Subject: robot for setting broken pelvises

Hello,

Surgeons still set a broken pelvis by hauling on it by hand under X-ray. We are a start-up that wants to replace that with a multi-arm surgical robot system. One robot arm moves the loose half of the pelvis, two holding arms on the operating table keep the other half still, and a tracking camera with screens guides the surgeon. The first hospitals expect their sets next spring, and we'll change details after the first operations. After that we plan 60 sets a year.

The robot arm carries 16 kg at 800 mm from its base axis, pulls with 160 N in any direction and returns to a position within 0.2 mm. Grippers fit ISO 9409-1-50-4-M6. Blood and saline will splash it, so it needs IP54.

Each holding arm grips a 5 mm bone pin and sits on the 25 x 10 mm side rail of a bought table, 820 mm high. One person sets it by hand, and it must be fast within 3 s. It then holds 240 N at 0.7 m from its lowest joint, and gives no more than 2 mm under 80 N.

The camera is pulled by hand to where it sees past the staff, at 1.9 m or higher. The main screen has VESA 100 holes. Everything rolls in under a 2.1 m lintel. No rolling unit may exceed 250 kg or 700 x 1,000 mm of floor, castors in any position, or tip when someone leans on it with 130 N at 1.5 m.

If power fails, no arm may drop, and staff must be able to free the patient with hand tools. Supply is 230 V, 1,000 W for the set, to IEC 60601-1.

A set should cost us €120,000 to build, without table and camera. Our maker is a small machine and sheet-metal shop. No single mould or pattern may cost over €3,000, and its press brake can't fold a channel deeper than it is wide.

Regards

**Design reasoning**

## What the operation asks of each arm

- Robot arm: 16 kg is 157 N, about the same as the surgical pull. The hard case is the arm stretched level.
- Holding arm: 240 N x 0.7 m = 168 N m, plus about 27 N m of its own weight, gives 195 N m at the lowest joint and about 137 N m at the elbow.
- Leaning person: 130 N x 1.5 m = 195 N m on a narrow cart.
- Sixty sets a year and changes after the first operations rule out costly tools.

## Splitting the system, and the other main choices

| Choice | Option | At the brief's limits | Result |
|---|---|---|---|
| Layout | Everything on one cart | About 250 kg (estimate) before any ballast against the boom; 250 is the limit | Out |
| | Ceiling mounts | Building work in every hospital before the first operation | Out |
| | Robot cart, navigation cart, arms on the table rail | About 209 and 216 kg | Chosen |
| Robot gears | Planetary, 3 arcmin of play | 0.8 mm at 958 mm, against 0.2 | Out |
| | Strain wave, 100 to 1 | Practically no play | Chosen |
| Holding lock | A knob on each joint | 9.3 kN on an M12 thread needs 0.2 x 12 x 9.3 = 22 N m; a hand gives about 10 | Out |
| | Hydraulic | A 44 mm piston at 60 bar, with oil and hoses beside the wound | Out |
| | One motor and cam for three joints | 5.5 N m, stays shut unpowered | Chosen |
| Joint housings | Milled from solid | A 10 kg block for each large housing with 5 mm walls | Out |
| | Die-cast | Dies far over €3,000 | Out |
| | Sand-cast, then machined | Cheap patterns, easily changed | Chosen |

## Six joints from three sizes

The shoulder and wrist 1 axes are 478.4 + 360 = 838 mm apart. The next wrist link adds 120 mm, so with the tool pointing down the flange reaches 958 mm from the shoulder axis. The first three rows take that pose, the wrists their own worst. Motor torque x 100 x 0.75 efficiency gives the rated value. Link weights are estimates.

| Axis | Needs, N m | Rated / peak | Gear's limit for average torque |
|---|---|---|---|
| Base, 160 N sideways | 156 | 260 / 330 | 281 |
| Shoulder | 150 load + 95 arm = 245 | 260 / 330 | 281 |
| Elbow | 75 + 32 = 107 | 112 / 150 | 140 |
| Wrist 1 | 26 + 5 = 31 | 37 / 54 | 51 |
| Wrist 2 | about 20 | 37 / 54 | 51 |

Wrist 3 turns a load centred on its own axis and has the same small module. Crossed rollers in each gear carry the side loads. The 94 mm upper arm tube with its 3 mm wall sees about 15 MPa at its turned end.

For cost, the rear end of all six joints is alike: same bearings, brake star, solenoid, encoders and drive board. A 19-bit ring reads the output itself; one step is 0.01 mm at 958 mm.

The brake is a spring-loaded pin that drops between the four teeth of a star on the motor shaft. The star slips between linings, so a stop at speed doesn't break the pin. In the large joint 330 N x 2 faces x 12.3 mm x 0.4 = 3.2 N m, or 325 N m at the output.

Against splashes, each cap squeezes a 2 mm foam gasket to 1.2 mm. The screws draw printed feet onto the metal rim, which sets the squeeze. A lip seal closes each turning gap, and an O-ring seals the arm's foot to the cart.

## One motor locks three joints

A gear motor in the upper link turns a face cam. Two 12 mm balls spread it by 2.3 mm over 260° against disc springs set to 9.3 kN. One end presses a cup on the 76 mm shoulder ball. The other drives a rod onto a 22° wedge, which draws the elbow's hubs onto a bronze double cone. A second wedge passes the force to the 55 mm wrist ball. That wedge is driven backward, so it has 35°.

- Time: 260° / 140°/s = 1.9 s.
- Torque: 9.3 kN x 3.19 mm / 2π = 4.7 N m, about 5.5 with friction. The motor gives 6.
- Shoulder: the cup seats at about 64° from the pole. A drag spring adds 2 kN to the lock's 9.3. At a friction of 0.3 each seat then carries 16 kN, on average 28 mm from the axis of tilt, so 2 x 0.3 x 16 kN x 28 mm = 269 N m.
- Neck of 28 mm: 195 N m gives 90 MPa.
- Rail: two M12 screws at 30 N m press with 25 kN. At half the rail's height, 12.5 mm, that resists 312 N m; at 20 N m it would be 208, hardly more than the 195 needed.

## Narrow carts that don't tip

With castors trailing inward, the navigation cart stands only 154 mm either side of its middle. Four steel slabs of 20 kg each add 81 x 9.81 x 0.154 = 122 N m; without them the cart would miss 195 N m. The robot cart has an iron base, a 23 kg block and four jacks, and its castors' pivots stand 240 mm either side of its middle. Each jack stops at 300 N, so the braked castors keep the rest of the weight.

## A camera that looks over heads and passes a door

An 820 mm boom lifts through 35° on a 1,200 N gas spring. The camera's tilt axis rises from 1,720 to 2,190 mm; with the boom level, the highest point is 1,971 mm. Levelling rods keep the head upright. The boom is 59 mm wide and 78 mm deep, too deep for the press brake, so two bent angles are welded along the top. The swivels turn on hollow bolts whose 15 mm bore passes a network plug.

## Materials and processes for 60 sets

| Pieces | Material | Process, and what it asks |
|---|---|---|
| Joint housings, elbow, shelf | A356 | Sand-cast; stock on machined seats |
| Cart bases | Cast iron | Sand-cast; 3° draft |
| Arm tubes, flanges, motor cans | 6061-T6 | Turned |
| Hoods, grilles, boom | 5052-H32 | Cut; boom bent, hoods rolled at their shoulders |
| Front covers | ABS | Formed hot over one raised tool; 3° draft |
| Caps, collars, link shells | PA12 | Powder-printed; no tool, so changes are free |
| Balls, posts, post heads | 42CrMo4 | Turned from toughened bar |
| Cams, ramp plates, wedges | 100Cr6 | Turned, milled, hardened |
| Rail clamps, elbow hubs, sockets | 7075-T6 | Milled or turned |
| Ballast | S235 | Sawn |

Bought: gears, motors, encoders, force sensor, castors, jacks, controller, computer, screens, camera and table.

## Cables inside the arms

Two 48 V cores and a screened bus pair run from board to board through the hollow shafts. A tube with a 12 mm bore in each joint guards them. The holding arm's key lead crosses its elbow in a loose S between two clips. Each cart has its own isolating transformer.

## Building and servicing

Castors and frame go on the base first, then ballast, electrics, and the arm's foot or the mast. The hood is lowered over these, and the front cover and rear panel close it. Joints are built aside and joined from the foot outward; shelf, screens and boom go on the mast. Each link of a holding arm is built from its elbow end toward its ball, and the post goes into the clamp on the rail. A joint's board and brake linings are reached under its cap, and the elbow bolt takes up lock wear.

## Check against the brief

- 16 kg at 800 mm: not surely met with the tool pointing down, where the elbow needs 107 of its 112 N m and the link weights are estimates. Missed with forearm level and wrist stretched out at 45°: the elbow then needs 157 N x 0.527 m + 32 = 115 N m, which only its peak rating covers. Wrist 1 allows the load's centre only about 45 mm beyond the flange. The elbow needs a motor of 1.8 N m and the wrists 0.68, both longer; at 135 and 51 N m the load's centre may lie about 140 mm out. Only about 2 mm are free under the caps of the elbow and of wrists 2 and 3, against about 17 in wrist 1's longer barrel, so the motors must be worked out together with the joint brakes, which then have to hold the higher torque too.
- 160 N pull: not yet shown at the flange with the tool pointing down. The elbow needs 160 N x 0.48 m + 32 = 109 N m of its 112, which the 1.8 N m motor would mend. The shoulder needs 160 N x 0.958 m + 95 = 248 of 260; its sum must be redone with the weights of the new motors and brakes, and a stronger motor chosen if it falls short. At the tip of a long gripper, wrist 1 needs its peak rating, and more than about 160 mm beyond the flange it misses. Will any gripper be longer? Then wrist 1 needs the medium module, and shoulder and elbow more torque. The robot cart's steadiness, an estimated 1.5 times the need or more, is to be tested.
- 0.2 mm return and IP54: to be tested.
- Flange, rail, bone pin and VESA 100: met.
- Fast within 3 s: met with the present motor, 1.9 s. The slower lock motor named below must still turn at 100°/s or more: 260° / 100°/s = 2.6 s, to be timed with its brake.
- 240 N at 0.7 m: missed if the friction in the joints falls to 0.15, where shoulder and elbow would slip. It needs about 0.2; the friction is to be tested. The lock needs springs of about 13.5 kN and a stronger, slower motor; rods and wedges must be recalculated. At 0.15 the elbow now holds 110 N m, 12.5 of them by its drag springs; it would then hold 97.5 x 13.5 / 9.3 + 12.5 = 154, against 137.
- 2 mm under 80 N: about 1 mm estimated; to be tested.
- Camera at 1.9 m: met, 2,190 mm. Lintel: met, 1,971 mm.
- Floor: met over castors and shelf, 697 x 877 and 597 x 763 mm. Arm, boom and screen hang out further.
- 250 kg: 209 and 216 estimated; to be weighed.
- 130 N at 1.5 m: about 150 N estimated for the navigation cart, and 212 N for the robot cart with its empty arm stretched sideways: 2,050 N x 0.204 m, less 100 N m for the arm, leaves 318 N m. With 16 kg held out sideways at 800 mm, it has by sum 318 - 157 N x 0.596 m = 224 N m against 195; to be tested. With the castors 35 mm further in on each side it would have only 147. The new joint brakes and motors, and a medium wrist 1 if it comes, take some of this back; the sum must be redone with their weights, and ballast added if it falls short.
- Power failure: locked holding arms stay put, and an open one locks on the battery. The robot arm misses in part. Each pin may need 90° of motor turn to catch, 0.9° at the joint, so a stretched arm can settle about 25 mm. That is the price of a small brake. With a pelvis in the gripper it is too high: each joint needs a spring-closed friction brake that grips at any angle, and more room under its cap.
- Freeing the patient: met on the holding arms, where a hex key opens the locks. Stronger lock springs make the elbow bolt harder to turn, so the force on the key is to be tested with them. On the robot arm the gripper must come off its adapter on a cross pin; to be tested with the gripper.
- 1,000 W: ratings add up to about 970 W with the locks at rest; each moving lock adds up to 36 W, which would take the ratings just over the limit. So the controller must still be programmed to keep the robot arm braked whenever a lock is open or moving, which saves most of the arm's 48 V x 8 A = 384 W. With the present brake pins a stretched arm can settle about 25 mm each time it is braked, so until the friction brakes are in, no lock may open with a pelvis in the gripper. To be measured.
- Setting arms and camera by hand: drag springs and a gas spring carry the weight; hand forces to be tested.
- 230 V: met. IEC 60601-1: to be tested.
- Press brake: met; the hoods, which are deeper than wide, are rolled instead. €3,000 a pattern: not costed.
- €120,000: not costed. Shared joint parts, sand castings, printed covers and one lock motor per arm serve it.
- First sets next spring, then 60 a year: not shown; the maker's hours and the delivery times are to be worked out, with the changes below.

## Open points

The model below has none of these changes yet.

- Its release waits for: joint brakes, arm motors, the gripper's length, lock springs and motor.

design.py (build123d, millimetres) builds the pieces and their assembly, and ends with product, the parts list, where each made piece names the folder of its shop programs. Part 1 of 6:

FILE: design.py
"""Pelvic fracture reduction robot: robot cart with a six-axis arm, navigation cart, and two holding arms on an operating table."""

import functools
import math
from collections import defaultdict, namedtuple
from contextlib import contextmanager
from dataclasses import dataclass, replace

from build123d import *


ROBOT_CART_AT, ROBOT_CART_TURN = (518, -972), -169
NAV_CART_AT, NAV_CART_TURN = (-1441, -162), -52
ARM_POSE = (-84, -121, -108, -170, 82, 0)  # axes 1 to 6
BOOM_POSE = {"root": 178, "elbow": 166, "lift": 26, "pan": -28, "tilt": 2}
SCREEN_POSE = {"root": 52, "head": -86}
HoldingPose = namedtuple("HoldingPose", "along rail_left height azimuth lean spin slot elbow wrist_turn wrist_lean shoulder_room wrist_room")
LEG_SIDE_POSE = HoldingPose(-54, 765, 218, -22, 30, -122, -60, 58, 24, 21, {"tilt": [-8, 32], "lean": [-4, 60]}, {"tilt": [-39, 18], "lean": [-51, 13]})
HEAD_SIDE_POSE = HoldingPose(367, 270, 252, 158, 27, -46, -120, 61, 22, 21, {"tilt": [-34, 12], "lean": [-57, 7]}, {"tilt": [-13, 51], "lean": [-19, 37]})

# ---- Materials
ALUMINIUM, SHEET_ALUMINIUM, BAR_ALUMINIUM, CAST_ALUMINIUM = "aluminium 6061-T6", "aluminium 5052-H32", "aluminium 6063-T6", "aluminium A356"
STEEL, ALLOY_STEEL, BEARING_STEEL, STAINLESS = "mild steel S235", "alloy steel 42CrMo4", "bearing steel 100Cr6", "stainless steel 303"

# ---- Threads and fits
PITCH = {2.5: 0.45, 3: 0.5, 4: 0.7, 5: 0.8, 6: 1.0, 8: 1.25, 10: 1.5, 12: 1.75, 24: 1.5}  # M24 is the fine thread
CLEARANCE = {2.5: 2.9, 3: 3.4, 4: 4.5, 5: 5.5, 6: 6.6, 8: 9, 10: 11}
DRILL_POINT = 118
SUNK = 0.2  # a countersunk head lies this far under the face
SLIP, PILOT_PLAY, BOND, BEARING_PRESS, PIN_PRESS = 0.04, 0.1, 0.06, 0.02, 0.02  # on the diameter
LEAD_IN = 0.5

# ---- Reduction arm
UPPER_ARM, FOREARM, SHOULDER_HEIGHT = 478.4, 360, 180.7
GEAR_RATIO, ELBOW_LIMIT = 100, 160
FOREARM_OFFSET, WRIST_OFFSET = 39.3, 174.15
UPPER_TUBE_D, FOREARM_TUBE_D, ARM_TUBE_WALL = 94, 75, 3
RIM_SLOPE = 10  # the caps sit aslant, thin toward the port
SHOULDER_T, JOINT_GAP = 3, 0.6  # the output's shoulder between two housings
BAND_STRETCH, BAND_GRIP = 1.04, 0.08
CAP_WALL, CAP_SCREW, CAP_SCREW_ANGLES, GASKET_T, GASKET_GAP = 2.5, 3, (60, 180, 300), 2, 1.2
CAP_FOOT_D, GASKET_HOLE, GASKET_EYE_D = 5.6, 6, 10  # each screw draws a foot of the cap through the gasket onto the rim, which sets the squeeze
CAST_STOCK = 1.5
# the rear end of all six joints is alike
BEARING_BORE, BEARING_OD, BEARING_W = 20, 32, 7  # 6804
SHAFT_BORE, WAVE_SEAT_D, SHAFT_NECK_D, STAR_SEAT_D, SHAFT_FLAT, WAVE_SPRING_H = 16, 22, 28, 19, 0.8, 0.8
CABLE_TUBE_STOCK, CABLE_TUBE_D, CABLE_TUBE_BORE, CABLE_TUBE_RISE, TUBE_BUSH_L = 15, 14, 12, 26, 8
CAN_FLANGE_T, CAN_FLOOR_T, SHIELD_T, SEAL_H, SEAL_SQUEEZE = 3, 9, 0.4, 4, 0.3
# The brake's star lies between two linings. At a friction of 0.4 it slips at the joint's peak torque, so the pin meets 200 N at most.
# The disc spring works on the flat of its curve, and a shim chosen in steps of 0.1 sets it: with 0.25 worn away the brake still holds the rated torque.
STAR_D, STAR_T, STAR_STOCK, STAR_TEETH = 35, 2.8, 3, 4
CLUTCH_D, CLUTCH_RISE, CLUTCH_PLATE_T, CLUTCH_SPRING_ROOM, LINING_T, SHIM_D = 30, -0.6, 1, 1.8, 0.5, 26
CIRCLIP_T, CIRCLIP_GROOVE_D, CIRCLIP_GROOVE_W = 1.2, 18, 1.3  # DIN 471, 19 x 1.2
STAR_RISE = CLUTCH_RISE + CLUTCH_SPRING_ROOM + CLUTCH_PLATE_T + LINING_T
CIRCLIP_RISE = STAR_RISE + STAR_T + LINING_T + CLUTCH_PLATE_T
RING_D, MOTOR_RING_T, MOTOR_RING_RISE, OUTPUT_RING_T, OUTPUT_RING_RISE, READER_R = 30, 3, 8.5, 4, 20.6, 12.5
# The solenoid pulls in on the full 48 V for 0.1 s, with 5 N across its open gap against the spring's 2 N, and then holds on a quarter of it.
SOLENOID, SOLENOID_X, SOLENOID_SEAT, SOLENOID_ANGLE, SOLENOID_R, SOLENOID_EARS = (18, 16, 14), 18.5, 3, 120, 24, 11
BRAKE_PIN_D, BRAKE_NOSE_L, PLUNGER_D, PLUNGER_L, BRAKE_GAP, BRAKE_STROKE, LEAD_ANGLE, LEAD_HOLE = 4, 5, 6, 9, 0.4, 2, 240, 13
BOARD_D, BOARD_HOLE, BOARD_T, BOARD_RISE, STANDOFF_R, STANDOFF_ANGLES = 68, 17, 1.6, 15, 29, (60, 180, 300)
BOARD_SOCKETS = {"port": (23, 0), "port bus": (25, 30), "tube": (22, 148), "tube bus": (29, 131), "motor": (25.5, 270), "brake": (26.5, 82)}  # radius, angle
POWER_PITCH, MOTOR_PITCH, POWER_PLUG_H, BUS_PLUG_H = 5, 3.5, 16, 8  # XT30, MR30 and PH plugs, mated
POWER_CORE_D, MOTOR_CORE_D, BUS_PAIR_D = 2.2, 2, 2  # 1.5 mm2, 1.3 mm2 and 2 x 0.14 mm2 with a screen, in FEP
FOOT_D, FOOT_T, FOOT_PCD, FOOT_PIN_X, FOOT_BORE = 190, 14, 170, 85, 40
FOOT_PIN_FIT, FOOT_SLOT_L, FOOT_SLOT_DEPTH = 8 + SLIP, 10, 10  # one dowel locates the foot, and the other clocks it in a slot
FOOT_LEAD_L, FOOT_LEAD_ANGLE = 3, 20  # leads the collar's O-ring on (ISO 3601-2), and lies under the band
TOOL_HOUSING_L, SENSOR_D, SENSOR_T, SENSOR_PCD = 38, 70, 16, 36
SENSOR_SEAT, SENSOR_PILOT_D, SENSOR_TOOL_PCD, SENSOR_DOWEL_R = 3, 14, 22, 25  # a pilot and a dowel on each of its faces
SENSOR_SLOT, SENSOR_SLOT_DEPTH = (7, 6 + SLIP), 6  # the pilot centres the sensor, and the dowel clocks it in a radial slot
CONVERTER, CONVERTER_Y, CONVERTER_SCREWS = (30, 12, 11), -26, [(-19, -24), (19, -24)]
FLANGE_D, FLANGE_PCD, FLANGE_BORE, FLANGE_T = 63, 50, 31.5, 12.55  # ISO 9409-1-50-4-M6


@dataclass(frozen=True)
class JointSize:
    """One size of the arm's joint. z runs from the output's face to the cap; the port looks along +x."""
    name: str
    barrel: float
    wall: float
    port_z: float
    port_x: float
    port_wall: float
    spigot_l: float
    port_screw: int
    port_screws: int
    web: float
    gear_size: int
    gear_od: float
    gear_pcd: float
    gear_screw: int
    gear_flange: float
    gear_body: float
    gear_rise: float
    gear_depth: float
    output_d: float
    output_pcd: float
    output_bore: float
    wave_d: float
    stator_d: float
    stack: float
    winding: float
    air_gap_d: float
    rotor_bore: float
    motor_nm: float
    gear_nm: float  # the most that the gear bears on average
    rated: float  # the motor's torque through the gear, at 75 % efficiency
    peak: float
    speed: float
    gear_grams: float
    clutch_spring: tuple  # thickness, free and fitted height
    clutch_newtons: float

    port_d = property(lambda j: j.barrel - 4)
    spigot_d = property(lambda j: j.port_d - 2 * j.port_wall)
    screw_z = property(lambda j: j.port_screw + 1.5)
    seat_z = property(lambda j: j.web + j.gear_rise)
    ring_z = property(lambda j: j.seat_z + CAN_FLANGE_T)
    ring_top = property(lambda j: j.ring_z + 2 * j.gear_screw + 6)
    can_d = property(lambda j: j.gear_body + 4.4)
    stack_z = property(lambda j: j.seat_z + j.gear_depth + 1.5 + j.winding)
    floor_z = property(lambda j: j.stack_z + j.stack + j.winding + 2 + CAN_FLOOR_T)
    cap_z = property(lambda j: j.port_z + j.port_d / 2 + 10)
    rim_z = property(lambda j: round(j.cap_z - 7.5 - j.barrel / 2 * tan(RIM_SLOPE), 1))
    boss_r = property(lambda j: j.barrel / 2 - 5.5)
    shim_t = property(lambda j: round(CLUTCH_SPRING_ROOM - j.clutch_spring[2], 1))
    gear_screw_l = property(lambda j: {5: 25, 4: 20, 3: 16}[j.gear_screw])
    output_screw_l = property(lambda j: {5: 16, 4: 12, 3: 10}[j.gear_screw])
    port_screw_l = property(lambda j: {4: 12, 3: 10}[j.port_screw])


LARGE = JointSize("Large", barrel=151, wall=5, port_z=82, port_x=94, port_wall=6, spigot_l=12, port_screw=4, port_screws=12, web=7,
                  gear_size=32, gear_od=142, gear_pcd=132, gear_screw=5, gear_flange=13, gear_body=110, gear_rise=24, gear_depth=20,
                  output_d=100, output_pcd=82, output_bore=60, wave_d=80, stator_d=85, stack=32, winding=5.5, air_gap_d=63, rotor_bore=51,
                  motor_nm=3.5, gear_nm=281, rated=260, peak=330, speed=120, gear_grams=3170, clutch_spring=(0.6, 1.45, 0.8), clutch_newtons=330)
MEDIUM = JointSize("Medium", barrel=117, wall=4.5, port_z=66, port_x=76, port_wall=5, spigot_l=12, port_screw=4, port_screws=8, web=5,
                   gear_size=25, gear_od=108, gear_pcd=99, gear_screw=4, gear_flange=10, gear_body=85, gear_rise=20, gear_depth=17,
                   output_d=76, output_pcd=62, output_bore=46, wave_d=61, stator_d=70, stack=22, winding=5, air_gap_d=50, rotor_bore=40,
                   motor_nm=1.5, gear_nm=140, rated=112, peak=150, speed=180, gear_grams=1440, clutch_spring=(0.5, 1.2, 0.7), clutch_newtons=155)
SMALL = JointSize("Small", barrel=90, wall=4.5, port_z=58, port_x=61.85, port_wall=4.5, spigot_l=10, port_screw=3, port_screws=8, web=4,
                  gear_size=17, gear_od=81, gear_pcd=74.5, gear_screw=3, gear_flange=7, gear_body=63, gear_rise=17, gear_depth=13,
                  output_d=56, output_pcd=46, output_bore=37, wave_d=41, stator_d=60, stack=10, winding=4, air_gap_d=42, rotor_bore=33,
                  motor_nm=0.5, gear_nm=51, rated=37, peak=54, speed=180, gear_grams=640, clutch_spring=(0.35, 1, 0.6), clutch_newtons=60)
SMALL_LONG = replace(SMALL, name="Long small", port_z=WRIST_OFFSET - FOREARM_OFFSET - SMALL.port_x)  # wrist 1 has a longer barrel
FOOT_H = SHOULDER_HEIGHT - LARGE.port_z
ELBOW_REACH, ELBOW_BEND_R = LARGE.port_x + LARGE.port_z - MEDIUM.port_z - FOREARM_OFFSET, 58
TUBE_END_SOCKET, TUBE_END_L = 6, 24
TUBE_SKIM, TUBE_PIN_Z = 0.6, 17  # a tube's ends are turned true, and two pins clock each in its socket

# ---- Cabinet of both carts: +x is the front, z = 0 the top of the base
CAB_HALF, CAB_FRONT, CAB_REAR, CAB_H, CAB_SLOPE, CAB_R, HOOD_T = 147, 195, -215, 635, 8, 60, 2
RIM_W, RIM_T, RIM_BEVEL = 22, 20, 8
COLUMN_X, HOOD_HOLE, MAST_HOLE = 115, 153, 92  # axis of the arm and of the mast
GRILLE_DROP, GRILLE_H, GRILLE_INSET, GRILLE_T, GRILLE_ROWS, GRILLE_COLUMNS = 82, 114, 8, 1, 9, 4
COVER_HALF, COVER_CROWN_X, COVER_CROWN_R, COVER_T, COVER_BACK, COVER_DRAFT = 126, 246, 310, 2.3, 199, 3
VENT_D, VENT_PITCH, VENT_Z, VENT_ROWS, VENT_COLUMNS = 4, 14, 62, 24, 14
COVER_SCREW_Y, COVER_SCREW_Z = 106, (40, 270)
TONGUE_W, TONGUE_DROP, COLLAR_D, COLLAR_TOP, SLEEVE_W, SLEEVE_TOP = 116, 155, 204, 647, 88, 748
TAPE_W, TAPE_L, TAPE_T = 50, 90, 0.6  # foam tape takes up the formed cover's waviness under the tongue
HANDLE_D, HANDLE_STANDOFF, HANDLE_TOP, HANDLE_END, HANDLE_R, HANDLE_SCREW_Z = 20, 24, 555, 395, 50, (412, 448)
STOP_BUTTON_X, KEY_PANEL_X, KEY_PANEL = -80, -165, (50, 130)
# The robot's collar sheds liquid: an O-ring seals it to the arm's foot, and a foam gasket to the hood
COLLAR_SCREW_X, COLLAR_CORD, COLLAR_GROOVE, COLLAR_SEAL_Z, COLLAR_GASKET_D, COLLAR_GASKET_T, COLLAR_GASKET_GAP = 48, 4, (3.2, 4.7), 641.5, 164, 3, 2
PANEL_T, FAN_Z, FAN_W, INLET_AT, NETWORK_AT, PANEL_SCREW_Z = 2, 380, 120, (48, 90), (-48, 90), (40, 260, 500)
# frame and what it carries
POST_W, POST_WALL, POST_R, COVER_STUD_D, POST_X, POST_Y, FLOOR_T, DECK_T, DECK_Z, DECK_HOLE = 30, 2, 4, 12, (-185, 175), 96, 8, 15, 560, 48
FLOOR_SCREWS = [(x, y) for x in (-140, 130) for y in (-105, 105)]
BOX_X, BOX_SIZE, BOX_FOOT = -72, (168, 150, 410), (182, 124)  # it slides out between the rear posts
TRANSFORMER_X, TRANSFORMER_D, TRANSFORMER_H, TRANSFORMER_SEAT = 98, 136, 80, 12
# With its ballast, the navigation cart stands a push of 150 N at 1.5 m even when boom and screen are swung out to one side,
# and the robot cart has at least 1.5 times the moment that 160 N in any direction ask of it in the working pose
BALLAST, BALLAST_SCREWS, BALLAST_SEAT = (200, 150, 100), [(BOX_X - 50, 0), (BOX_X + 50, 0)], 52
SLAB, SLAB_X, SLABS, SLAB_SEAT, COMPUTER_H = (370, 140, 50), 13, 4, 42, 320  # the navigation cart's ballast, in slabs that one person lifts
SUPPLY_AT, SUPPLY_SIZE = (-5, -98), (215, 30, 115)
BATTERY_AT, BATTERY_SIZE = (86, 92), (110, 45, 90)  # hangs under the robot cart's deck
EARTH_POINTS, PANEL_EARTH, RIM_EARTH_Z = [(45, y) for y in (84, 97, 110)], (0, 50), 60  # on bare metal

# ---- Bases, castors and legs
Base = namedtuple("Base", "castor_x castor_y lobe_r under top tip waist")
ROBOT_BASE = Base(castor_x=330, castor_y=240, lobe_r=42, under=160, top=220, tip=192, waist=196)
NAV_BASE = Base(castor_x=270, castor_y=190, lobe_r=38, under=147, top=187, tip=177, waist=160)
BASE_FLAT_R = 292
SCREW_PAD_D, SCREW_PAD_H = 14, 2  # ground seats for the heads of the rims' screws
CASTOR_D, CASTOR_H, CASTOR_TRAIL, CASTOR_W, CASTOR_NECK = 125, 145, 36, 78, 46
LEG_X, LEG_Y, LEG_D, LEG_WALL, LEG_L, LEG_STROKE, LEG_CABLE_Y = (-175, 152), 146, 85, 3, 110, 50, 124
JACK_FLANGE_T, JACK_D, JACK_L, JACK_PCD, JACK_TOP, RAM_D, LEG_FOOT_T, LEG_PAD_T = 14, 50, 88, 65, 12, 30, 12, 3
JACK_DRIVE_Z, JACK_DRIVE_ANGLE, JACK_DRIVE_D, JACK_KEY, JACK_KEY_HOLE = -26, 55, 14, 6, 10  # a hex key through the sleeve winds a jack up by hand
# Each jack stops at 300 N, so the braked castors stay on the floor with the rest of the weight, and the cart stands on all eight.
LEG_GAP = ROBOT_BASE.under - 2 - LEG_L - LEG_PAD_T  # under a raised leg; the rest of its stroke is for hollows in the floor

# ---- Mast, boom, screens and shelf: z = 0 is the floor
MAST_W, MAST_WALL, MAST_R, MAST_TOP, MAST_FOOT_T = 70, 8, 14, 1704, 12
MAST_PORTS_Z, MAST_PORT_D, TUBE_WALL, TUBE_R = (1225, 1620), 24, 3, 5
HUB_W, HUB_R, HUB_H, HUB_BORE, LINK_L, LINK_STEP, BAR_W, BAR_H, BAR_Z, HUB_CAP_H = 58, 9, 70, 34, 290, 56, 40, 66, 30, 44
LINK_HUB_H, HUB_WELL, HUB_CABLE_D, HUB_CABLE_Z = 102, 46, 20, 83  # a link's hub takes the bar's whole end, and its bolt lies in a well
HUB_PLUG_D, HUB_PLUG_Z = 8, (35, 83)  # holes for greasing the bolt and for guiding the cable's plug
PIVOT_D, PIVOT_THREAD, PIVOT_BORE, PIVOT_HEAD, WASHER_T, STOP_R, STOP_PIN, BUSH_L = 30, 24, 15, 42, 5, 22, 6, 20  # an RJ45 or USB-C plug passes the bore
# Bolt and bushes carry a swivel's moment; its spring only sets the drag: 10 N m in the boom, 4 at the screen and 2 at the tracker
PIVOT_SPRING_H, PIVOT_SPRINGS = 3, {"Boom": (3, 0.6, 820), "Screen": (2, 0.5, 310), "Tracker": (1, 0.5, 160)}  # layers, thickness, newtons
HUB_KEYS = [(22, 22), (-22, -22)]  # pins that turn the stop washer with its hub
BLOCK_W, BLOCK_T, SCREEN_REACH, WALL_PLATE_T, CHEEK_T, LIFT_PIN, ROD_DROP = 50, 18, 42, 6, 6, (24, 68), 36
BOOM_L, BOOM_W, BOOM_T, BOOM_UP, BOOM_DOWN, LIFT_RANGE, PIVOT_CAP_D = 820, 59, 3, 34, 44, (0, 35), 90
PIVOT_CAP_SCREWS, PIVOT_CAP_SEAT = [(-20, 0), (20, 0)], 4.7  # the caps come off for setting the lift's friction
AXLE_D, AXLE_L, AXLE_THREAD, AXLE_NECK, AXLE_TAIL, AXLE_BUSH_D = 10, 60, 8, 2.8, 13, 12  # lift and tilts turn on ISO 7379 shoulder screws, in bushes
BOOM_COVER_X, BOOM_COVER_T, BOOM_COVER_LIP, HOOK_X = (60, 740), 1.5, 22, 400
# The gas spring balances the boom's 43 N m within 3 N m. It has its free length with the boom on the upper stop, and is pinned and changed there
SPRING_PIN, ROD_W, ROD_T, ROD_Y, EYE_T = (322.5, 6), 16, 6, 12.5, 10
SWIVEL_RANGE = {"Boom root": (-150, 150), "Boom elbow": (-180, 120), "Tracker pan": (-20, 65), "Screen root": (-50, 45), "Screen head": (-3, 45)}
SWIVEL_TURN = {"Boom root": BOOM_POSE["root"], "Boom elbow": BOOM_POSE["elbow"] - 180, "Tracker pan": 180 - BOOM_POSE["pan"],
               "Screen root": SCREEN_POSE["root"] - 180, "Screen head": SCREEN_POSE["head"] + 180}  # of each hub on its block
DROP_W, DROP_L, YOKE_REACH, YOKE_T, VESA_SMALL, VESA_LARGE, TILT_STOP_R, TILT_PIN = 50, 88, 52, 3, 75, 100, 17, 4
Tilt = namedtuple("Tilt", "bracket pin_angle up down")
SCREEN_TILT, TRACKER_TILT = Tilt("Tilt bracket", 180, 20, 20), Tilt("Tracker bracket", 90, 20, 55)
GRIP_D, GRIP_L, GRIP_DROP, GRIP_T = 27, 139, 66, 5
TRACKER = (106, 630, 103)
SCREEN, SCREEN_Z, SCREEN_ARM_Z = (34, 644, 410), 1470, 1290
SMALL_SCREEN, SMALL_SCREEN_Z, STUB_L = (26, 330, 245), 1316, 55
SHELF_Z, SHELF_H, SHELF_PEAK, SHELF_HALF, SHELF_FRONT, SHELF_KNEE, SHELF_REAR, SHELF_WALL = 940, 44, 108, 186, 178, -100, -385, 5
TRAY_X, TRAY_L, TRAY_DEPTH = SHELF_KNEE - 104, 160, 6
BRACKET_W, BRACKET_H, BRACKET_L, SHELF_PLATE_T, SHELF_SCREWS = 50, 60, 175, 4, [(x, y) for x in (-250, -120, 10) for y in (-85, 85)]

# ---- Holding arm: z runs along a link from its ball to the elbow, x along the elbow's axis
HOLD_UPPER, HOLD_FORE, ELBOW_HALF = 470, 420, 37
NECK_L, SOCKET_SCREW_Z, STEM_PRESS = 58, 50, 0.04
BallJoint = namedtuple("BallJoint", "ball socket cup d mouth socket_d socket_end socket_l cup_head screw screw_l neck stem_fit seat")
SHOULDER_BALL = BallJoint("Shoulder ball", "Shoulder socket", "Shoulder cup", d=76, mouth=70.5, socket_d=92, socket_end=18, socket_l=70, cup_head=38, screw=6, screw_l=25,
                          neck=28, stem_fit=STEM_PRESS, seat=34)
WRIST_BALL = BallJoint("Joint ball", "Ball socket", "Ball cup", d=55, mouth=51, socket_d=70, socket_end=14, socket_l=62, cup_head=28, screw=5, screw_l=12,
                       neck=20, stem_fit=-0.02, seat=25)
SHOULDER_BULB = [(42, -33), (56, -10), (62, 25), (55, 70), (41, 104), (38, 114), (38, 130)]  # radius, z
WRIST_BULB = [(33, -29), (45, -8), (49, 18), (46, 50), (40, 72), (38, 80), (38, 96)]
WRIST_SLOT, CROSS_PIN_DEPTH = -60, 17
SHELL_D, SHELL_WALL, BARREL_D, BARREL_OUT, BOSS_Z = 67, 2.5, 80, 38, 195
SHELL_ROWS = [(67, 67, 31), (67, 67, 31), (68, 69, 30), (71, 74, 26), (73, 77, 20)]  # across, along, corner; evenly spaced up to the elbow
SEAM_W, SEAM_DEPTH, SEAM_SLANT, SEAM_FROM_ELBOW, SEAM_L = 1.4, 0.7, 19, 105, 190
RELEASE_KEY_Z, RELEASE_KEY_D, RELEASE_KEY_X, KEY_HOLE_D = (132, 156), 8, -36.5, 14
# The lock. The springs' 9.3 kN hold 275 N m at the shoulder, 180 at the elbow and 80 at the wrist, with a friction of 0.3 that also hinders the seats as they close.
# The rated 24 kg at 0.7 m, with the arm's own weight, asks 195, 137 and 25. Surgery, at 80 N an arm, asks 83, 54 and 9; a friction of 0.15 still holds 170, 110 and 50.
# Open, drag springs hold 49 N m at the shoulder and 21 at the elbow, against the stretched arm's own 40 and 10. At a friction of 0.15 they hold 30 and 12.5,
# which carries the arm to 0.77 m of level reach; beyond that the hand on its keys bears up to 10 N.
HOLD_TUBE_D, HOLD_TUBE_BORE, HOLD_TUBE_SEAT, HUB_SEAT_D, CUP_GAP = 56, 48, 55, 48.6, 2
ELBOW_HUB_D, HUB_TAIL, HUB_SPIGOT, HUB_OUTER, FRICTION_T, ELBOW_PIN_R, ELBOW_RANGE = 68, 38, 26, 28, 3, 20, (35, 200)
CONE_D, CONE_L, CONE_ANGLE, CONE_RECESS, ELBOW_PIN = 63, 5, 30, 5.5, 8
WEDGE_D, WEDGE_BACK, WEDGE_TOP, WEDGE_KNEE, WEDGE_NOSE_D, NUT_SLOT = 46, 15, -1.5, 9.5, 17, (18.3, 3)
# The bolt drives the fore link's wedge backward, so that one is steeper: its rod gets 4.7 kN at a friction of 0.15, and 3.1 kN at 0.2.
WEDGE_ANGLE = {HOLD_UPPER: 22, HOLD_FORE: 35}
ELBOW_BOLT, PUSH_ROD_D, ROD_TIP, POCKET_FLOOR, ROD_BUSH_D, ROD_BUSH_L, ROD_BUSH_END = 12, 16, 11, 10, 18, 15, 38.5
# The elbow's three discs have 1.35 of travel left. Locking by the bolt, with the cam open, takes 0.93 of it.
WEDGE_TIP, ELBOW_DRAG_D, ELBOW_DRAG_T, ELBOW_DRAG_H, ELBOW_DRAG_DISCS = 9.5, 28, 1.5, 1.95, 3
DRAG_WELL_D, DRAG_FLOOR = ELBOW_DRAG_D + 0.6, WEDGE_TIP + ELBOW_DRAG_DISCS * ELBOW_DRAG_H
KEY_LEAD_D, LEAD_CLIP_ANGLE, LEAD_CLIP_R, LEAD_CLIP_REACH, LEAD_CLIP_T = 1.6, -121, 28.5, 5, 0.8  # the two clips are in line at the middle of the elbow's range
CUP_SEAT, CUP_TOP = (68, 60), 58  # the seat lies between these angles from the pole, so that it wedges on the ball
CAM_BALL_D, CAM_BALL_R, CAM_D, CAM_T, CAM_RISE, CAM_TURN, RAMP_T, RAMP_START, RAMP_PIN_ANGLE, MOTOR_KEY = 12, 15, 44, 14, 2.3, 260, 8, 0.9, 15, (2, 5)
CAGE_D, CAGE_T, CAM_PILOT_D, CAM_PILOT_IN = 46, 5, 7.9, 2.5
LOCK_MOTOR_D, LOCK_MOTOR_L, LOCK_MOTOR_PCD, CARRIER_WALL, CARRIER_L, SEAT_T, LOCK_SPRING_H = 32, 110, 26, 6, 142, 14, 2.75
SEAT_PILOT, SEAT_POCKET, LOCK_LEAD_HOLE = (20, 2.3), (10.5, 3), 12  # diameter and height or depth
THRUST = (20, 35, 10)  # 51104
LOCK_BOARD, LOCK_BOARD_Z, LOCK_BOARD_RISE = (56, 26), 193, 5
LOCK_SOCKETS = {"link": (13, 8), "keys": (13, -8), "motor": (-13, 8), "encoder": (-13, -8)}
# At the rated 195 N m, neck and stubs carry 90 MPa and the post 70. Under surgery's 80 N they move the bone pin by about 1 mm.
POST_D, POST_L, POST_HEAD_D, POST_COLLAR_D, POST_COLLAR_Z, POST_SHOULDER, POST_FILLET = 32, 300, 40, 56, (22, 40), 70, 1.2
KEY_W, KEY_H, KEY_L, KEYWAY_FLOOR, KEY_TOP, KEY_TURN = 8, 7, 50, 12, 19.1, -90  # DIN 6885 key 8 x 7, on the rail's side
CLAMP_W, CLAMP_H, POST_Y_OUT, GRIP_BODY_D, GRIP_BODY_L, BONE_PIN = 88, 64, 37, 30, 52, 5
# The knob draws the clamp's slit lug shut round the post. At 10 N m it holds 55 N m of twist without play, and 3 kN of weight; the key bears what is more.
LUG_W, LUG_FRONT, LUG_SLIT, KNOB_Y, KNOB_Z, KNOB_SPACER = 44, 37, 2, 26, 18, 12
# Two screws at 30 N m press the jaw on the rail's face with 25 kN, which keeps it seated on both lips up to 310 N m
JAW_T, JAW_H, JAW_SCREW, JAW_SCREW_L, JAW_SCREW_X, JAW_DIMPLE_D, JAW_DIMPLE = 8, 30, 12, 20, 31, 12.5, 2
GRIP_SLOT_W, GRIP_SLOT_Y, GRIP_SLOT_DEPTH = 6, 2, 12  # the bone pin goes in from the side, and the knob pushes it into its seat

# ---- Operating table
RAIL_H, RAIL_T, RAIL_Y, RAIL_DROP = 25, 10, 325, 38  # side rail 25 x 10
RAIL_BLOCK, RAIL_BLOCK_END, RAIL_BLOCK_PITCH = (44, 14), 40, 170  # the blocks behind a rail
TABLE_HALF, TABLE_Z, PAD_T, LEG_HINGE_X, BACK_HINGE_X, HINGE_DROP, HINGE_R = 300, 755, 62, -330, 420, 40, 28
LEG_BREAK, BACK_BREAK = 6, 5
LEG_PLATE_L, BACK_L, HEAD_L, BELLOWS_Z = 850, 630, 280, (400, 540)

UP = (Align.CENTER, Align.CENTER, Align.MIN)
DOWN = (Align.CENTER, Align.CENTER, Align.MAX)
FLIP = Rot(180, 0, 0)


# ======== Helpers

def sin(degrees):
    return math.sin(math.radians(degrees))


def cos(degrees):
    return math.cos(math.radians(degrees))


def tan(degrees):
    return math.tan(math.radians(degrees))


def polar(radius, degrees):
    return radius * cos(degrees), radius * sin(degrees)


def outline(points, plane=Plane.XY):
    """A sketch through (u, v) corners. A third number breaks the corner: a chamfer if positive, a radius if negative."""
    with BuildSketch() as sketch:
        Polygon(*[p[:2] for p in points], align=None)
        for u, v, size in (p for p in points if len(p) == 3):
            corner = sketch.vertices().sort_by_distance((u, v, 0))[0]
            chamfer(corner, size) if size > 0 else fillet(corner, -size)
    return plane * sketch.sketch


def both_sides(points):
    return points + [(x, -y, *rest) for x, y, *rest in points[::-1]]


def section(*points):
    """The half section of a turned piece, through (radius, z) corners."""
    return outline(points, Plane.XZ)


def ring(outside, inside, z0, z1, edge=None):
    """The half section of a plain ring, with its outer edges broken."""
    broken = (edge,) if edge else ()
    return section((inside / 2, z0), (outside / 2, z0, *broken), (outside / 2, z1, *broken), (inside / 2, z1))


def arc_slot(radius, start, end, width):
    with BuildSketch() as sketch:
        SlotArc(Edge.make_circle(radius, start_angle=start, end_angle=end), width)
    return sketch.sketch


# A drilled hole runs along -z of its place, as the screw in it does.
Bore = namedtuple("Bore", "at d depth tap thread sink reamed", defaults=(0, 0, 0, False))


def drilled(places, d, depth):
    return [Bore(at, d, depth) for at in places]


def reamed(places, d, depth):
    return [Bore(at, d, depth, reamed=True) for at in places]


def pinned(places, d, depth):
    """Reamed under size, for a hardened pin that is pressed in."""
    return reamed(places, round(d - PIN_PRESS, 2), depth)


def clear(places, screw, wall, sunk=False):
    return [Bore(at, CLEARANCE[screw], wall + 0.5, sink=round(2.24 * screw + 2 * SUNK, 1) if sunk else 0) for at in places]


def tapped(places, screw, thread):
    return [Bore(at, round(screw - PITCH[screw] + 0.001, 1), round(thread + 2 * PITCH[screw], 1), screw, thread) for at in places]


def tapped_through(places, screw, wall):
    return tapped(places, screw, wall + 2.5 * PITCH[screw])


@functools.cache
def drill_shape(d, depth, tap, thread, sink):
    above = 0.1  # starts clear of a curved face
    corners = [(0, above), (0, -depth - d / 2 / tan(DRILL_POINT / 2)), (d / 2, -depth)]
    if tap:
        corners += [(d / 2, -thread), (tap / 2, -thread), (tap / 2, above)]
    else:
        corners += [(d / 2, (d - sink) / 2), (sink / 2 + above, above)] if sink else [(d / 2, above)]
    return Solid.revolve(Face(Wire.make_polygon([(r, 0, z) for r, z in corners])), 360, Axis.Z)


def drill(bores):
    add([b.at * drill_shape(b.d, b.depth, b.tap, b.thread, b.sink) for b in bores], mode=Mode.SUBTRACT)


def threads_of(bores):
    return [{"male": False, "d": b.tap, "pitch": PITCH[b.tap], "from": list(b.at.position), "to": list((b.at * Pos(0, 0, -b.thread)).position)} for b in bores if b.tap]


def from_above(points, z):
    return [Pos(x, y, z) for x, y in points]


def from_below(points, z):
    return [Pos(x, y, z) * FLIP for x, y in points]


def bolt_circle(pcd, count, start=0):
    return [polar(pcd / 2, start + k * 360 / count) for k in range(count)]


def square(side):
    return [(x * side / 2, y * side / 2) for x in (-1, 1) for y in (-1, 1)]


def radial(d, z, count, start=0):
    """Places on a cylinder of diameter d, looking out."""
    return [Rot(0, 0, start + k * 360 / count) * Pos(d / 2, 0, z) * Rot(0, 90, 0) for k in range(count)]


def facing(point, outward):
    """A place on a face whose outward normal is given."""
    return Location(Plane(origin=point, z_dir=outward))


# ======== Standard parts

SCREW_HEADS = {  # diameter and height
    "ISO4762": {2.5: (4.5, 2.5), 3: (5.5, 3), 4: (7, 4), 5: (8.5, 5), 6: (10, 6), 8: (13, 8), 10: (16, 10), 12: (18, 12)},
    "ISO7380": {3: (5.7, 1.65), 4: (7.6, 2.2), 5: (9.5, 2.75), 6: (10.5, 3.3)},
    "TAPPING": {3.5: (6.6, 2.9)}}
LOCK_NUTS = {5: (8, 6.2), 8: (13, 9.2), 12: (18, 14.4)}  # across flats, height


@functools.cache
def make_screw(standard, d, length):
    with BuildPart() as screw:
        if standard == "ISO10642":
            top = 0
            revolve(section((0, -length), (d / 2, -length), (d / 2, -0.62 * d), (1.12 * d, 0), (0, 0)), Axis.Z)
        elif standard == "ISO4026":
            top = 0
            Cylinder(d / 2, length, align=DOWN)
        else:
            head, top = SCREW_HEADS[standard][d]
            crown = 0.1 * d if standard == "ISO4762" else 0.6 * top
            revolve(section((0, -length), (d / 2, -length), (d / 2, 0), (head / 2, 0), (head / 2, top, crown), (0, top)), Axis.Z)
        with BuildSketch(Plane.XY.offset(top)):
            RegularPolygon((0.4 if standard == "ISO4762" else 0.27) * d, 6, major_radius=False)
        extrude(amount=-0.4 * d, mode=Mode.SUBTRACT)
    return screw.part


def make_lock_nut(d):
    flats, height = LOCK_NUTS[d]
    with BuildPart() as nut:
        with BuildSketch():
            RegularPolygon(flats / 2, 6, major_radius=False)
        extrude(amount=0.74 * height)
        Cylinder(flats / 2 - 0.5, height, align=UP)
        Hole(d / 2)
    return nut.part


def make_ring(outside, inside, height):
    """Washers, spacers, bushes and the rings of bearings."""
    with BuildPart() as part:
        revolve(ring(outside, inside, 0, height), Axis.Z)
    return part.part


def make_pin(d, length):
    with BuildPart() as pin:
        revolve(section((0, 0), (d / 2, 0, 0.1 * d), (d / 2, length, 0.1 * d), (0, length)), Axis.Z)
    return pin.part


def make_ball(d):
    with BuildPart() as ball:
        Sphere(d / 2)
    return ball.part


def make_disc_spring(outside, inside, thickness, fitted):
    with BuildPart() as disc:
        revolve(section((outside / 2, 0), (outside / 2, thickness), (inside / 2, fitted), (inside / 2, fitted - thickness)), Axis.Z)
    return disc.part


def make_standoff():
    with BuildPart() as standoff:
        with BuildSketch():
            RegularPolygon(2.75, 6, major_radius=False)
        extrude(amount=BOARD_RISE)
        Cylinder(1.5, 5, align=DOWN)
        drill(tapped([Pos(0, 0, BOARD_RISE)], 3, 7))
    return standoff.part


def make_star_knob(width, stud, length, lobes):
    with BuildPart() as knob:
        Cylinder(stud / 2, length, align=DOWN)
        Cylinder(stud, 0.45 * width, align=UP)
        with BuildSketch(Plane.XY.offset(0.25 * width)):
            Circle(width / 2)
            with PolarLocations(width * (0.2 + 0.04 * lobes + 0.9 / lobes), lobes):
                Circle(width * (0.9 / lobes + 0.2 / lobes * (lobes < 4)), mode=Mode.SUBTRACT)
        extrude(amount=0.22 * width)
    return knob.part


def make_panel_socket(d, length):
    """A round socket whose thread points to -z."""
    with BuildPart() as socket:
        revolve(section((0, -length), (d / 2, -length), (d / 2, 0), (d / 2 + 2, 0), (d / 2 + 2, 3), (d / 2, 3), (d / 2, 7), (d / 2 - 1.5, 7), (d / 2 - 1.5, 2), (0, 2)), Axis.Z)
    return socket.part


# ======== Reduction arm

def port_of(j):
    """The port's face; +z points out of the housing."""
    return Pos(j.port_x, 0, j.port_z) * Rot(0, 90, 0)


def rim_of(j):
    return Plane(origin=(0, 0, j.rim_z), x_dir=(cos(RIM_SLOPE), 0, sin(RIM_SLOPE)), z_dir=(-sin(RIM_SLOPE), 0, cos(RIM_SLOPE)))


def port_screws(j, d):
    """The ring of screws that holds a spigot, which points to -z, in a port."""
    return radial(d, -j.screw_z, j.port_screws, 180 / j.port_screws)


def port_holes(j, at):
    return clear([at * p for p in port_screws(j, j.port_d)], j.port_screw, j.port_wall, sunk=True)


def spigot_holes(j):
    return tapped_through(port_screws(j, j.spigot_d), j.port_screw, 7)


def cap_screw_points(j):
    return [polar(j.boss_r, angle) for angle in CAP_SCREW_ANGLES]


def housing_holes(j):
    in_rim = [Pos(x, y, j.rim_z + x * tan(RIM_SLOPE) + 1) for x, y in cap_screw_points(j)]
    return (tapped(from_below(bolt_circle(j.gear_pcd, 12, 15), j.ring_z), j.gear_screw, 2 * j.gear_screw + 1)
            + tapped(in_rim, CAP_SCREW, 10) + port_holes(j, port_of(j)))


def housing_skin(j, stock=0):
    """The outside of a joint's housing, with stock on its three faces."""
    with BuildPart() as skin:
        with Locations((0, 0, SHOULDER_T + JOINT_GAP - stock)):
            Cylinder(j.barrel / 2, j.cap_z + 3 * stock, align=UP)
        with Locations(port_of(j) * Pos(0, 0, stock)):
            Cylinder(j.port_d / 2, j.port_x + stock - 1, align=DOWN, rotation=(0, 0, 180))
        split(bisect_by=rim_of(j).offset(stock), keep=Keep.BOTTOM)
    return skin.part


def housing_room(j, beyond=1):
    """The cored room in a housing, which runs out of its three mouths."""
    inner, neck, front = j.barrel / 2 - j.wall, j.can_d / 2 - CAST_STOCK, j.gear_od / 2 - CAST_STOCK
    with BuildPart() as branch:
        with Locations(port_of(j) * Pos(0, 0, beyond)):
            Cylinder(j.spigot_d / 2 - CAST_STOCK, j.port_x + beyond - 1, align=DOWN, rotation=(0, 0, 180))
        Cylinder(j.barrel / 2 + 0.5, j.ring_top + 3, align=UP, mode=Mode.SUBTRACT)
    with BuildPart() as room:
        revolve(section((0, -beyond), (front, -beyond), (front, j.ring_z - CAST_STOCK), (neck, j.ring_z - CAST_STOCK), (neck, j.ring_top, -2),
                        (inner, j.ring_top, -3), (inner, j.cap_z + beyond), (0, j.cap_z + beyond)), Axis.Z)
        add(branch.part)
        for x, y in cap_screw_points(j):
            with Locations((x, y, j.rim_z + x * tan(RIM_SLOPE) - 16)):
                Cylinder(4.5, 24 + j.cap_z - j.rim_z + beyond + j.boss_r * tan(RIM_SLOPE), align=UP, mode=Mode.SUBTRACT)
    return room.part


def port_seat(j):
    """What is bored out of a port for the spigot."""
    r = j.spigot_d / 2
    return section((0, 0), (r + LEAD_IN, 0), (r, -LEAD_IN), (r, -j.spigot_l - 1), (0, -j.spigot_l - 1))


def make_housing(j):
    skin, room, face = housing_skin(j), housing_room(j), SHOULDER_T + JOINT_GAP
    with BuildPart() as housing:
        add(skin)
        add(room, mode=Mode.SUBTRACT)
        revolve(section((0, face), (j.gear_od / 2 + 0.25 + LEAD_IN, face), (j.gear_od / 2 + 0.25, face + LEAD_IN), (j.gear_od / 2 + 0.25, j.ring_z),
                        (j.can_d / 2, j.ring_z), (j.can_d / 2, j.ring_top + 1), (0, j.ring_top + 1)), Axis.Z, mode=Mode.SUBTRACT)
        revolve(port_of(j) * port_seat(j), Axis((0, 0, j.port_z), (1, 0, 0)), mode=Mode.SUBTRACT)
        drill(housing_holes(j))
    return housing.part


def cap_screw_z(j, x):
    """Where a cap's screw bears: as high as a screw of whole length allows."""
    return j.rim_z + x * tan(RIM_SLOPE) + 9


def make_cap(j):
    r, seat = j.barrel / 2, rim_of(j).offset(GASKET_GAP)
    with BuildPart() as cap:
        revolve(section((0, j.rim_z - 20), (r, j.rim_z - 20), (r, j.cap_z, -5.5), (0, j.cap_z)), Axis.Z)
        revolve(section((0, j.rim_z - 21), (r - 3, j.rim_z - 21), (r - 3, j.cap_z - CAP_WALL, -3), (0, j.cap_z - CAP_WALL)), Axis.Z, mode=Mode.SUBTRACT)
        with Locations(from_above(cap_screw_points(j), j.cap_z - 2)):
            Cylinder(5, j.cap_z - j.rim_z + 16, align=DOWN)
        for x, y in cap_screw_points(j):  # the screws lie in notches of the edge
            with BuildSketch(Plane.XY.offset(cap_screw_z(j, x))):
                with Locations(Rot(0, 0, math.degrees(math.atan2(y, x))) * Pos(j.boss_r + 4, 0)):
                    SlotCenterToCenter(8, 6.4)
            extrude(amount=40, mode=Mode.SUBTRACT)
        split(bisect_by=seat, keep=Keep.TOP)
        with Locations([(x, y, cap_screw_z(j, x)) for x, y in cap_screw_points(j)]):
            Cylinder(CAP_FOOT_D / 2, 12, align=DOWN)
            Hole(1.8)
        split(bisect_by=rim_of(j), keep=Keep.TOP)
    return cap.part


def make_gasket(j):
    holes = [((x + GASKET_T / 2 * sin(RIM_SLOPE)) / cos(RIM_SLOPE), y) for x, y in cap_screw_points(j)]
    oval = j.barrel / cos(RIM_SLOPE) - j.barrel  # the slanted rim is this much longer than wide
    with BuildPart() as gasket:
        with BuildSketch():
            SlotCenterToCenter(oval, j.barrel - 0.6)
            SlotCenterToCenter(oval, j.barrel - 8, mode=Mode.SUBTRACT)
            with Locations(holes):
                Circle(GASKET_EYE_D / 2)
                Circle(GASKET_HOLE / 2, mode=Mode.SUBTRACT)
        extrude(amount=GASKET_T)
    return gasket.part


def band_span(j):
    return -j.screw_z - 1.12 * j.port_screw - 0.6, SHOULDER_T - 0.2


def make_band(j):
    with BuildPart() as band:
        revolve(ring(j.barrel, j.port_d - BAND_GRIP, *band_span(j)), Axis.Z)
    return band.part


def output_flange_holes(j):
    return clear(from_below(bolt_circle(j.output_pcd, 12), -1.5), j.gear_screw, j.web + 1.5) + spigot_holes(j)


def make_output_flange(j):
    spigot, seat, socket, race = (j.spigot_d - PILOT_PLAY) / 2, j.web + 1.5, CABLE_TUBE_D / 2, (BEARING_OD - BEARING_PRESS) / 2
    with BuildPart() as flange:
        revolve(section((CABLE_TUBE_BORE / 2, -1.5), (spigot - 7, -1.5, -1), (spigot - 7, -j.spigot_l, LEAD_IN), (spigot, -j.spigot_l, 1), (spigot, 0),
                        (j.port_d / 2 - 0.3, 0), (j.port_d / 2 - 0.3, SHOULDER_T), (j.output_d / 2, SHOULDER_T), (j.output_d / 2, j.web),
                        ((j.output_bore - SLIP) / 2, j.web), ((j.output_bore - SLIP) / 2, seat + 7.5, LEAD_IN), (race, seat + 7.5, LEAD_IN),
                        (race, seat), (14, seat), (14, seat - 1), (socket, seat - 1, 0.3), (socket, 0), (CABLE_TUBE_BORE / 2, 0)), Axis.Z)
        drill(output_flange_holes(j))
    return flange.part


def make_cable_tube(j):
    """Turned at both ends: for the output flange's socket, and for the bush and the encoder ring at the rear."""
    bore, seat, stock, top = CABLE_TUBE_BORE / 2, (CABLE_TUBE_D - SLIP) / 2, CABLE_TUBE_STOCK / 2, j.floor_z + CABLE_TUBE_RISE
    with BuildPart() as tube:
        revolve(section((bore, 0), (seat, 0, 0.3), (seat, j.web + 1), (stock, j.web + 1), (stock, j.floor_z), (seat, j.floor_z), (seat, top, 0.3), (bore, top)), Axis.Z)
    return tube.part


def make_joint_seal(j):
    """Sits in the housing's mouth; its lip runs on the output flange's shoulder."""
    r, low, tip = j.gear_od / 2 + 0.35, SHOULDER_T + JOINT_GAP + 1.5, SHOULDER_T - SEAL_SQUEEZE
    with BuildPart() as seal:
        revolve(section((r, low), (r, low + SEAL_H, LEAD_IN), (r - 5, low + SEAL_H), (r - 5, low), (r - 2, tip), (r - 1, tip), (r - 3.5, low)), Axis.Z)
    return seal.part


def make_grease_shield(j):
    """Parts gear and motor, with a narrow gap round the shaft."""
    return make_ring(j.gear_body - 0.3, SHAFT_NECK_D + 0.6, SHIELD_T)


def solenoid_screws():
    return [tuple((Rot(0, 0, SOLENOID_ANGLE) * Pos(SOLENOID_R, y)).position)[:2] for y in (-SOLENOID_EARS, SOLENOID_EARS)]


def lead_radius(j):
    return j.stator_d / 2 + 0.5 - LEAD_HOLE / 2


def can_holes(j):
    return (clear(from_below(bolt_circle(j.gear_pcd, 12, 15), j.seat_z), j.gear_screw, CAN_FLANGE_T)
            + tapped(from_above([polar(STANDOFF_R, a) for a in STANDOFF_ANGLES], j.floor_z), 3, 6)
            + tapped_through(from_above(solenoid_screws(), j.floor_z - SOLENOID_SEAT), 2.5, CAN_FLOOR_T - SOLENOID_SEAT)
            + drilled(from_above([polar(lead_radius(j), LEAD_ANGLE)], j.floor_z), LEAD_HOLE, CAN_FLOOR_T + 0.5))


def make_can(j, milled=True):
    """Holds stator and rear bearing, and carries brake and board. The solenoid stands against a step in its floor."""
    pilot, waist, stator, race = (j.can_d - PILOT_PLAY) / 2, j.stator_d / 2 + 2.5, (j.stator_d + BOND) / 2, (BEARING_OD + SLIP / 2) / 2
    step, shoulder, floor = j.seat_z + j.gear_depth + 0.5, j.stack_z + j.stack, j.floor_z - CAN_FLOOR_T
    lip = floor + BEARING_W + WAVE_SPRING_H  # the rear bearing floats on a wave spring
    with BuildPart() as can:
        revolve(section((j.gear_body / 2, j.seat_z, LEAD_IN), (j.gear_od / 2, j.seat_z), (j.gear_od / 2, j.ring_z), (pilot, j.ring_z), (pilot, step + 3, 0.3),
                        (waist, step + 3), (waist, j.floor_z, LEAD_IN), (13.5, j.floor_z), (13.5, lip), (race, lip), (race, floor, LEAD_IN),
                        (stator - 1.4, floor), (stator - 1.4, shoulder), (stator, shoulder), (stator, step, LEAD_IN), (j.gear_body / 2, step)), Axis.Z)
        if milled:
            with Locations(Rot(0, 0, SOLENOID_ANGLE) * Pos(SOLENOID_X, 0, j.floor_z)):
                Box(waist, 2 * waist, SOLENOID_SEAT, align=(Align.MIN, Align.CENTER, Align.MAX), mode=Mode.SUBTRACT)
            drill(can_holes(j))
    return can.part


def shaft_flats(j):
    """The flats that drive wave generator and clutch plates: the seat's diameter, and where each begins and ends."""
    return [(WAVE_SEAT_D, j.web + 1.5 + BEARING_W, j.seat_z + j.gear_depth - 1), (STAR_SEAT_D, j.floor_z + CLUTCH_RISE, j.floor_z + MOTOR_RING_RISE + MOTOR_RING_T)]


def make_rotor_shaft(j, flats=True):
    front, rotor, rear = j.web + 1.5, j.stack_z - 2, j.floor_z - CAN_FLOOR_T
    journal, wave, hub, star = (BEARING_BORE + BEARING_PRESS / 2) / 2, (WAVE_SEAT_D - BOND) / 2, (j.rotor_bore - BOND) / 2, (STAR_SEAT_D - BOND) / 2
    (_, wave_start, wave_end), (_, star_start, end) = shaft_flats(j)
    neck, clip = SHAFT_NECK_D / 2, j.floor_z + CIRCLIP_RISE + CIRCLIP_T
    groove = [(star, clip - CIRCLIP_GROOVE_W), (CIRCLIP_GROOVE_D / 2, clip - CIRCLIP_GROOVE_W), (CIRCLIP_GROOVE_D / 2, clip), (star, clip)]
    with BuildPart() as shaft:
        revolve(section((SHAFT_BORE / 2, front), (journal, front, LEAD_IN), (journal, wave_start), (wave, wave_start, 0.3), (wave, wave_end), (neck, wave_end), (neck, rotor - 2),
                        (hub + 1.5, rotor - 2), (hub + 1.5, rotor), (hub, rotor), (hub, rotor + j.stack + 4, LEAD_IN), (11.5, rotor + j.stack + 4), (11.5, rear),
                        (journal, rear), (journal, star_start), (star, star_start), *groove, (star, end, 0.4), (SHAFT_BORE / 2, end)), Axis.Z)
        for d, low, high in shaft_flats(j) if flats else []:
            with Locations((d / 2 - SHAFT_FLAT, 0, low)):
                Box(2, d, high - low, align=(Align.MIN, Align.CENTER, Align.MIN), mode=Mode.SUBTRACT)
    return shaft.part

def make_bearing_ring(outer):
    parting, play = (BEARING_BORE + BEARING_OD) / 2, 0.04
    with BuildPart() as race:
        revolve(ring(BEARING_OD, parting + play, 0, BEARING_W) if outer else ring(parting - play, BEARING_BORE, 0, BEARING_W), Axis.Z)
        with Locations((0, 0, BEARING_W / 2)):
            Torus(parting / 2, 1.75 + outer * play / 2, mode=Mode.SUBTRACT if outer else Mode.ADD)
    return race.part


def flatted_bore(d, play):
    with BuildSketch() as bore:
        Circle((d + play) / 2)
        split(bisect_by=Plane.YZ.offset((d + play + BOND) / 2 - SHAFT_FLAT), keep=Keep.BOTTOM)
    return bore.sketch


def make_brake_star():
    with BuildPart() as star:
        with BuildSketch():
            Circle(CLUTCH_D / 2)
            with PolarLocations(STAR_D / 2 - 3, STAR_TEETH, start_angle=SOLENOID_ANGLE + 180 / STAR_TEETH):
                Rectangle(8, 4.5)
            Circle(STAR_D / 2, mode=Mode.INTERSECT)
            Circle(STAR_SEAT_D / 2 + 0.1, mode=Mode.SUBTRACT)
        extrude(amount=STAR_T)
    return star.part


def make_clutch_plate():
    bore = flatted_bore(STAR_SEAT_D, 0.15)
    with BuildPart() as plate:
        with BuildSketch():
            Circle(CLUTCH_D / 2)
            add(bore, mode=Mode.SUBTRACT)
        extrude(amount=CLUTCH_PLATE_T)
    return plate.part


def make_circlip():
    r = CIRCLIP_GROOVE_D / 2
    with BuildPart() as clip:
        with BuildSketch():
            with Locations((-0.5, 0)):
                Circle(r + 2)
            with Locations([(r + 1.5, y) for y in (-2.6, 2.6)]):
                Circle(2)
                Circle(1, mode=Mode.SUBTRACT)
            Circle(r, mode=Mode.SUBTRACT)
            Rectangle(2 * r, 1.4, align=(Align.MIN, Align.CENTER), mode=Mode.SUBTRACT)
        extrude(amount=CIRCLIP_T)
    return clip.part


def make_drive_board():
    with BuildPart() as board:
        with BuildSketch():
            Circle(BOARD_D / 2)
            Circle(BOARD_HOLE / 2, mode=Mode.SUBTRACT)
            with Locations([polar(STANDOFF_R, a) for a in STANDOFF_ANGLES]):
                Circle(1.6, mode=Mode.SUBTRACT)
        extrude(amount=BOARD_T)
    return board.part


def make_gear_housing(j):
    """Strain wave gear: circular spline and the outer race of its crossed rollers."""
    body, race, cup = (j.gear_body - SLIP) / 2, j.output_d / 2 + 0.45, j.wave_d / 2 + 1.45
    with BuildPart() as case:
        revolve(section((race, j.web + 1), (body, j.web + 1, LEAD_IN), (body, j.seat_z - j.gear_flange), (j.gear_od / 2, j.seat_z - j.gear_flange), (j.gear_od / 2, j.seat_z),
                        (body, j.seat_z), (body, j.seat_z + j.gear_depth, LEAD_IN), (cup, j.seat_z + j.gear_depth), (cup, j.seat_z - 2), (race, j.seat_z - 2)), Axis.Z)
        drill(clear(from_below(bolt_circle(j.gear_pcd, 12, 15), j.seat_z - j.gear_flange), j.gear_screw, j.gear_flange))
    return case.part


def gear_output_holes(j):
    return tapped(from_below(bolt_circle(j.output_pcd, 12), j.web), j.gear_screw, 2 * j.gear_screw + 1)


def make_gear_output(j):
    """Strain wave gear: flexspline and inner race."""
    cup, top = j.wave_d / 2, j.seat_z + j.gear_depth - 1
    with BuildPart() as output:
        revolve(section((j.output_bore / 2, j.web), (j.output_d / 2, j.web), (j.output_d / 2, j.seat_z - 2.3), (cup + 1, j.seat_z - 2.3), (cup + 1, top),
                        (cup + 0.3, top), (cup + 0.3, j.seat_z - 2.3), (j.output_bore / 2, j.seat_z - 2.3)), Axis.Z)
        drill(gear_output_holes(j))
    return output.part


def make_wave_generator(j):
    bore = flatted_bore(WAVE_SEAT_D, 0)
    with BuildPart() as wave:
        revolve(ring(j.wave_d, 0, j.seat_z + 1, j.seat_z + j.gear_depth - 1, LEAD_IN), Axis.Z)
        extrude(bore, j.floor_z, mode=Mode.SUBTRACT)
    return wave.part


def make_stator(j):
    with BuildPart() as stack:
        revolve(ring(j.stator_d, j.air_gap_d, j.stack_z, j.stack_z + j.stack), Axis.Z)
        with Locations((0, 0, j.stack_z)), PolarLocations(j.air_gap_d / 2, 18):
            Box(2.4, 1.2, j.stack, align=UP, mode=Mode.SUBTRACT)
    return stack.part


def make_windings(j):
    with BuildPart() as windings:
        for z in (j.stack_z - j.winding, j.stack_z + j.stack):
            revolve(ring(j.stator_d - 4.4, j.air_gap_d + 2.6, z, z + j.winding, 1), Axis.Z)
    return windings.part


def make_rotor(j):
    with BuildPart() as rotor:
        revolve(ring(j.air_gap_d - 1.2, j.rotor_bore, j.stack_z - 2, j.stack_z + j.stack + 2), Axis.Z)
        with Locations((0, 0, j.stack_z - 2)), PolarLocations(j.air_gap_d / 2 - 0.6, 20):
            Box(3, 0.5, j.stack + 4, align=UP, mode=Mode.SUBTRACT)
    return rotor.part


BRAKE_PIN_AT = Pos(STAR_D / 2 + BRAKE_GAP, 0, SOLENOID_SEAT + STAR_RISE + STAR_T / 2) * Rot(0, 90, 0)


def make_brake_solenoid():
    with BuildPart() as solenoid:
        with Locations((SOLENOID_X + SOLENOID[0] / 2, 0)):
            Box(*SOLENOID, align=UP)
        with Locations((SOLENOID_R, 0)):
            Box(7, 2 * SOLENOID_EARS + 5.5, 1.5, align=UP)
        with Locations(BRAKE_PIN_AT):
            Cylinder(BRAKE_PIN_D / 2 + 0.03, BRAKE_NOSE_L, align=UP, mode=Mode.SUBTRACT)
        with Locations(BRAKE_PIN_AT * Pos(0, 0, BRAKE_NOSE_L - BRAKE_STROKE)):
            Cylinder(PLUNGER_D / 2 + 0.03, PLUNGER_L + BRAKE_STROKE, align=UP, mode=Mode.SUBTRACT)
        with Locations([(SOLENOID_R, y, 1.5) for y in (-SOLENOID_EARS, SOLENOID_EARS)]):
            Hole(1.45)
    return solenoid.part


def make_brake_pin():
    nose, plunger, end = BRAKE_PIN_D / 2, PLUNGER_D / 2, BRAKE_NOSE_L + PLUNGER_L
    with BuildPart() as pin:
        revolve(section((0, 0), (nose, 0, 0.2), (nose, BRAKE_NOSE_L), (plunger, BRAKE_NOSE_L), (plunger, end), (0, end)), Axis.Z)
    return pin.part


def make_cable_bush(hole, inside, length):
    """Its collar lies on z = 0."""
    with BuildPart() as bush:
        revolve(section((inside / 2, -length), (0.51 * hole, -length, 0.3), (0.51 * hole, 0), (hole / 2 + 0.8, 0), (hole / 2 + 0.8, 1), (inside / 2, 1, -0.6)), Axis.Z)
    return bush.part


def make_encoder_reader():
    with BuildPart() as reader:
        Box(5, 6, 3, align=UP)
    return reader.part


def foot_screws():
    return bolt_circle(FOOT_PCD, 4, 45)


def foot_holes():
    return (clear(from_above(foot_screws(), FOOT_T), 8, FOOT_T) + reamed(from_below([(-FOOT_PIN_X, 0)], 0), FOOT_PIN_FIT, FOOT_T + 1)
            + port_holes(LARGE, Pos(0, 0, FOOT_H)))


def make_foot():
    r, seat = LARGE.port_d / 2, LARGE.spigot_d / 2
    lead = [(r, FOOT_H - FOOT_LEAD_L), (r - FOOT_LEAD_L * tan(FOOT_LEAD_ANGLE), FOOT_H)]
    with BuildPart() as foot:
        revolve(section((FOOT_BORE / 2, 0), (FOOT_D / 2, 0, 1), (FOOT_D / 2, FOOT_T, 1), (r, FOOT_T, -3), *lead, (seat, FOOT_H, LEAD_IN),
                        (seat, FOOT_H - 14), (seat - 1, FOOT_H - 14), (seat - 1, 8, -4), (FOOT_BORE / 2, 8)), Axis.Z)
        with BuildSketch(), Locations((FOOT_PIN_X, 0)):
            SlotOverall(FOOT_SLOT_L, FOOT_PIN_FIT)
        extrude(amount=FOOT_SLOT_DEPTH, mode=Mode.SUBTRACT)
        drill(foot_holes())
    return foot.part
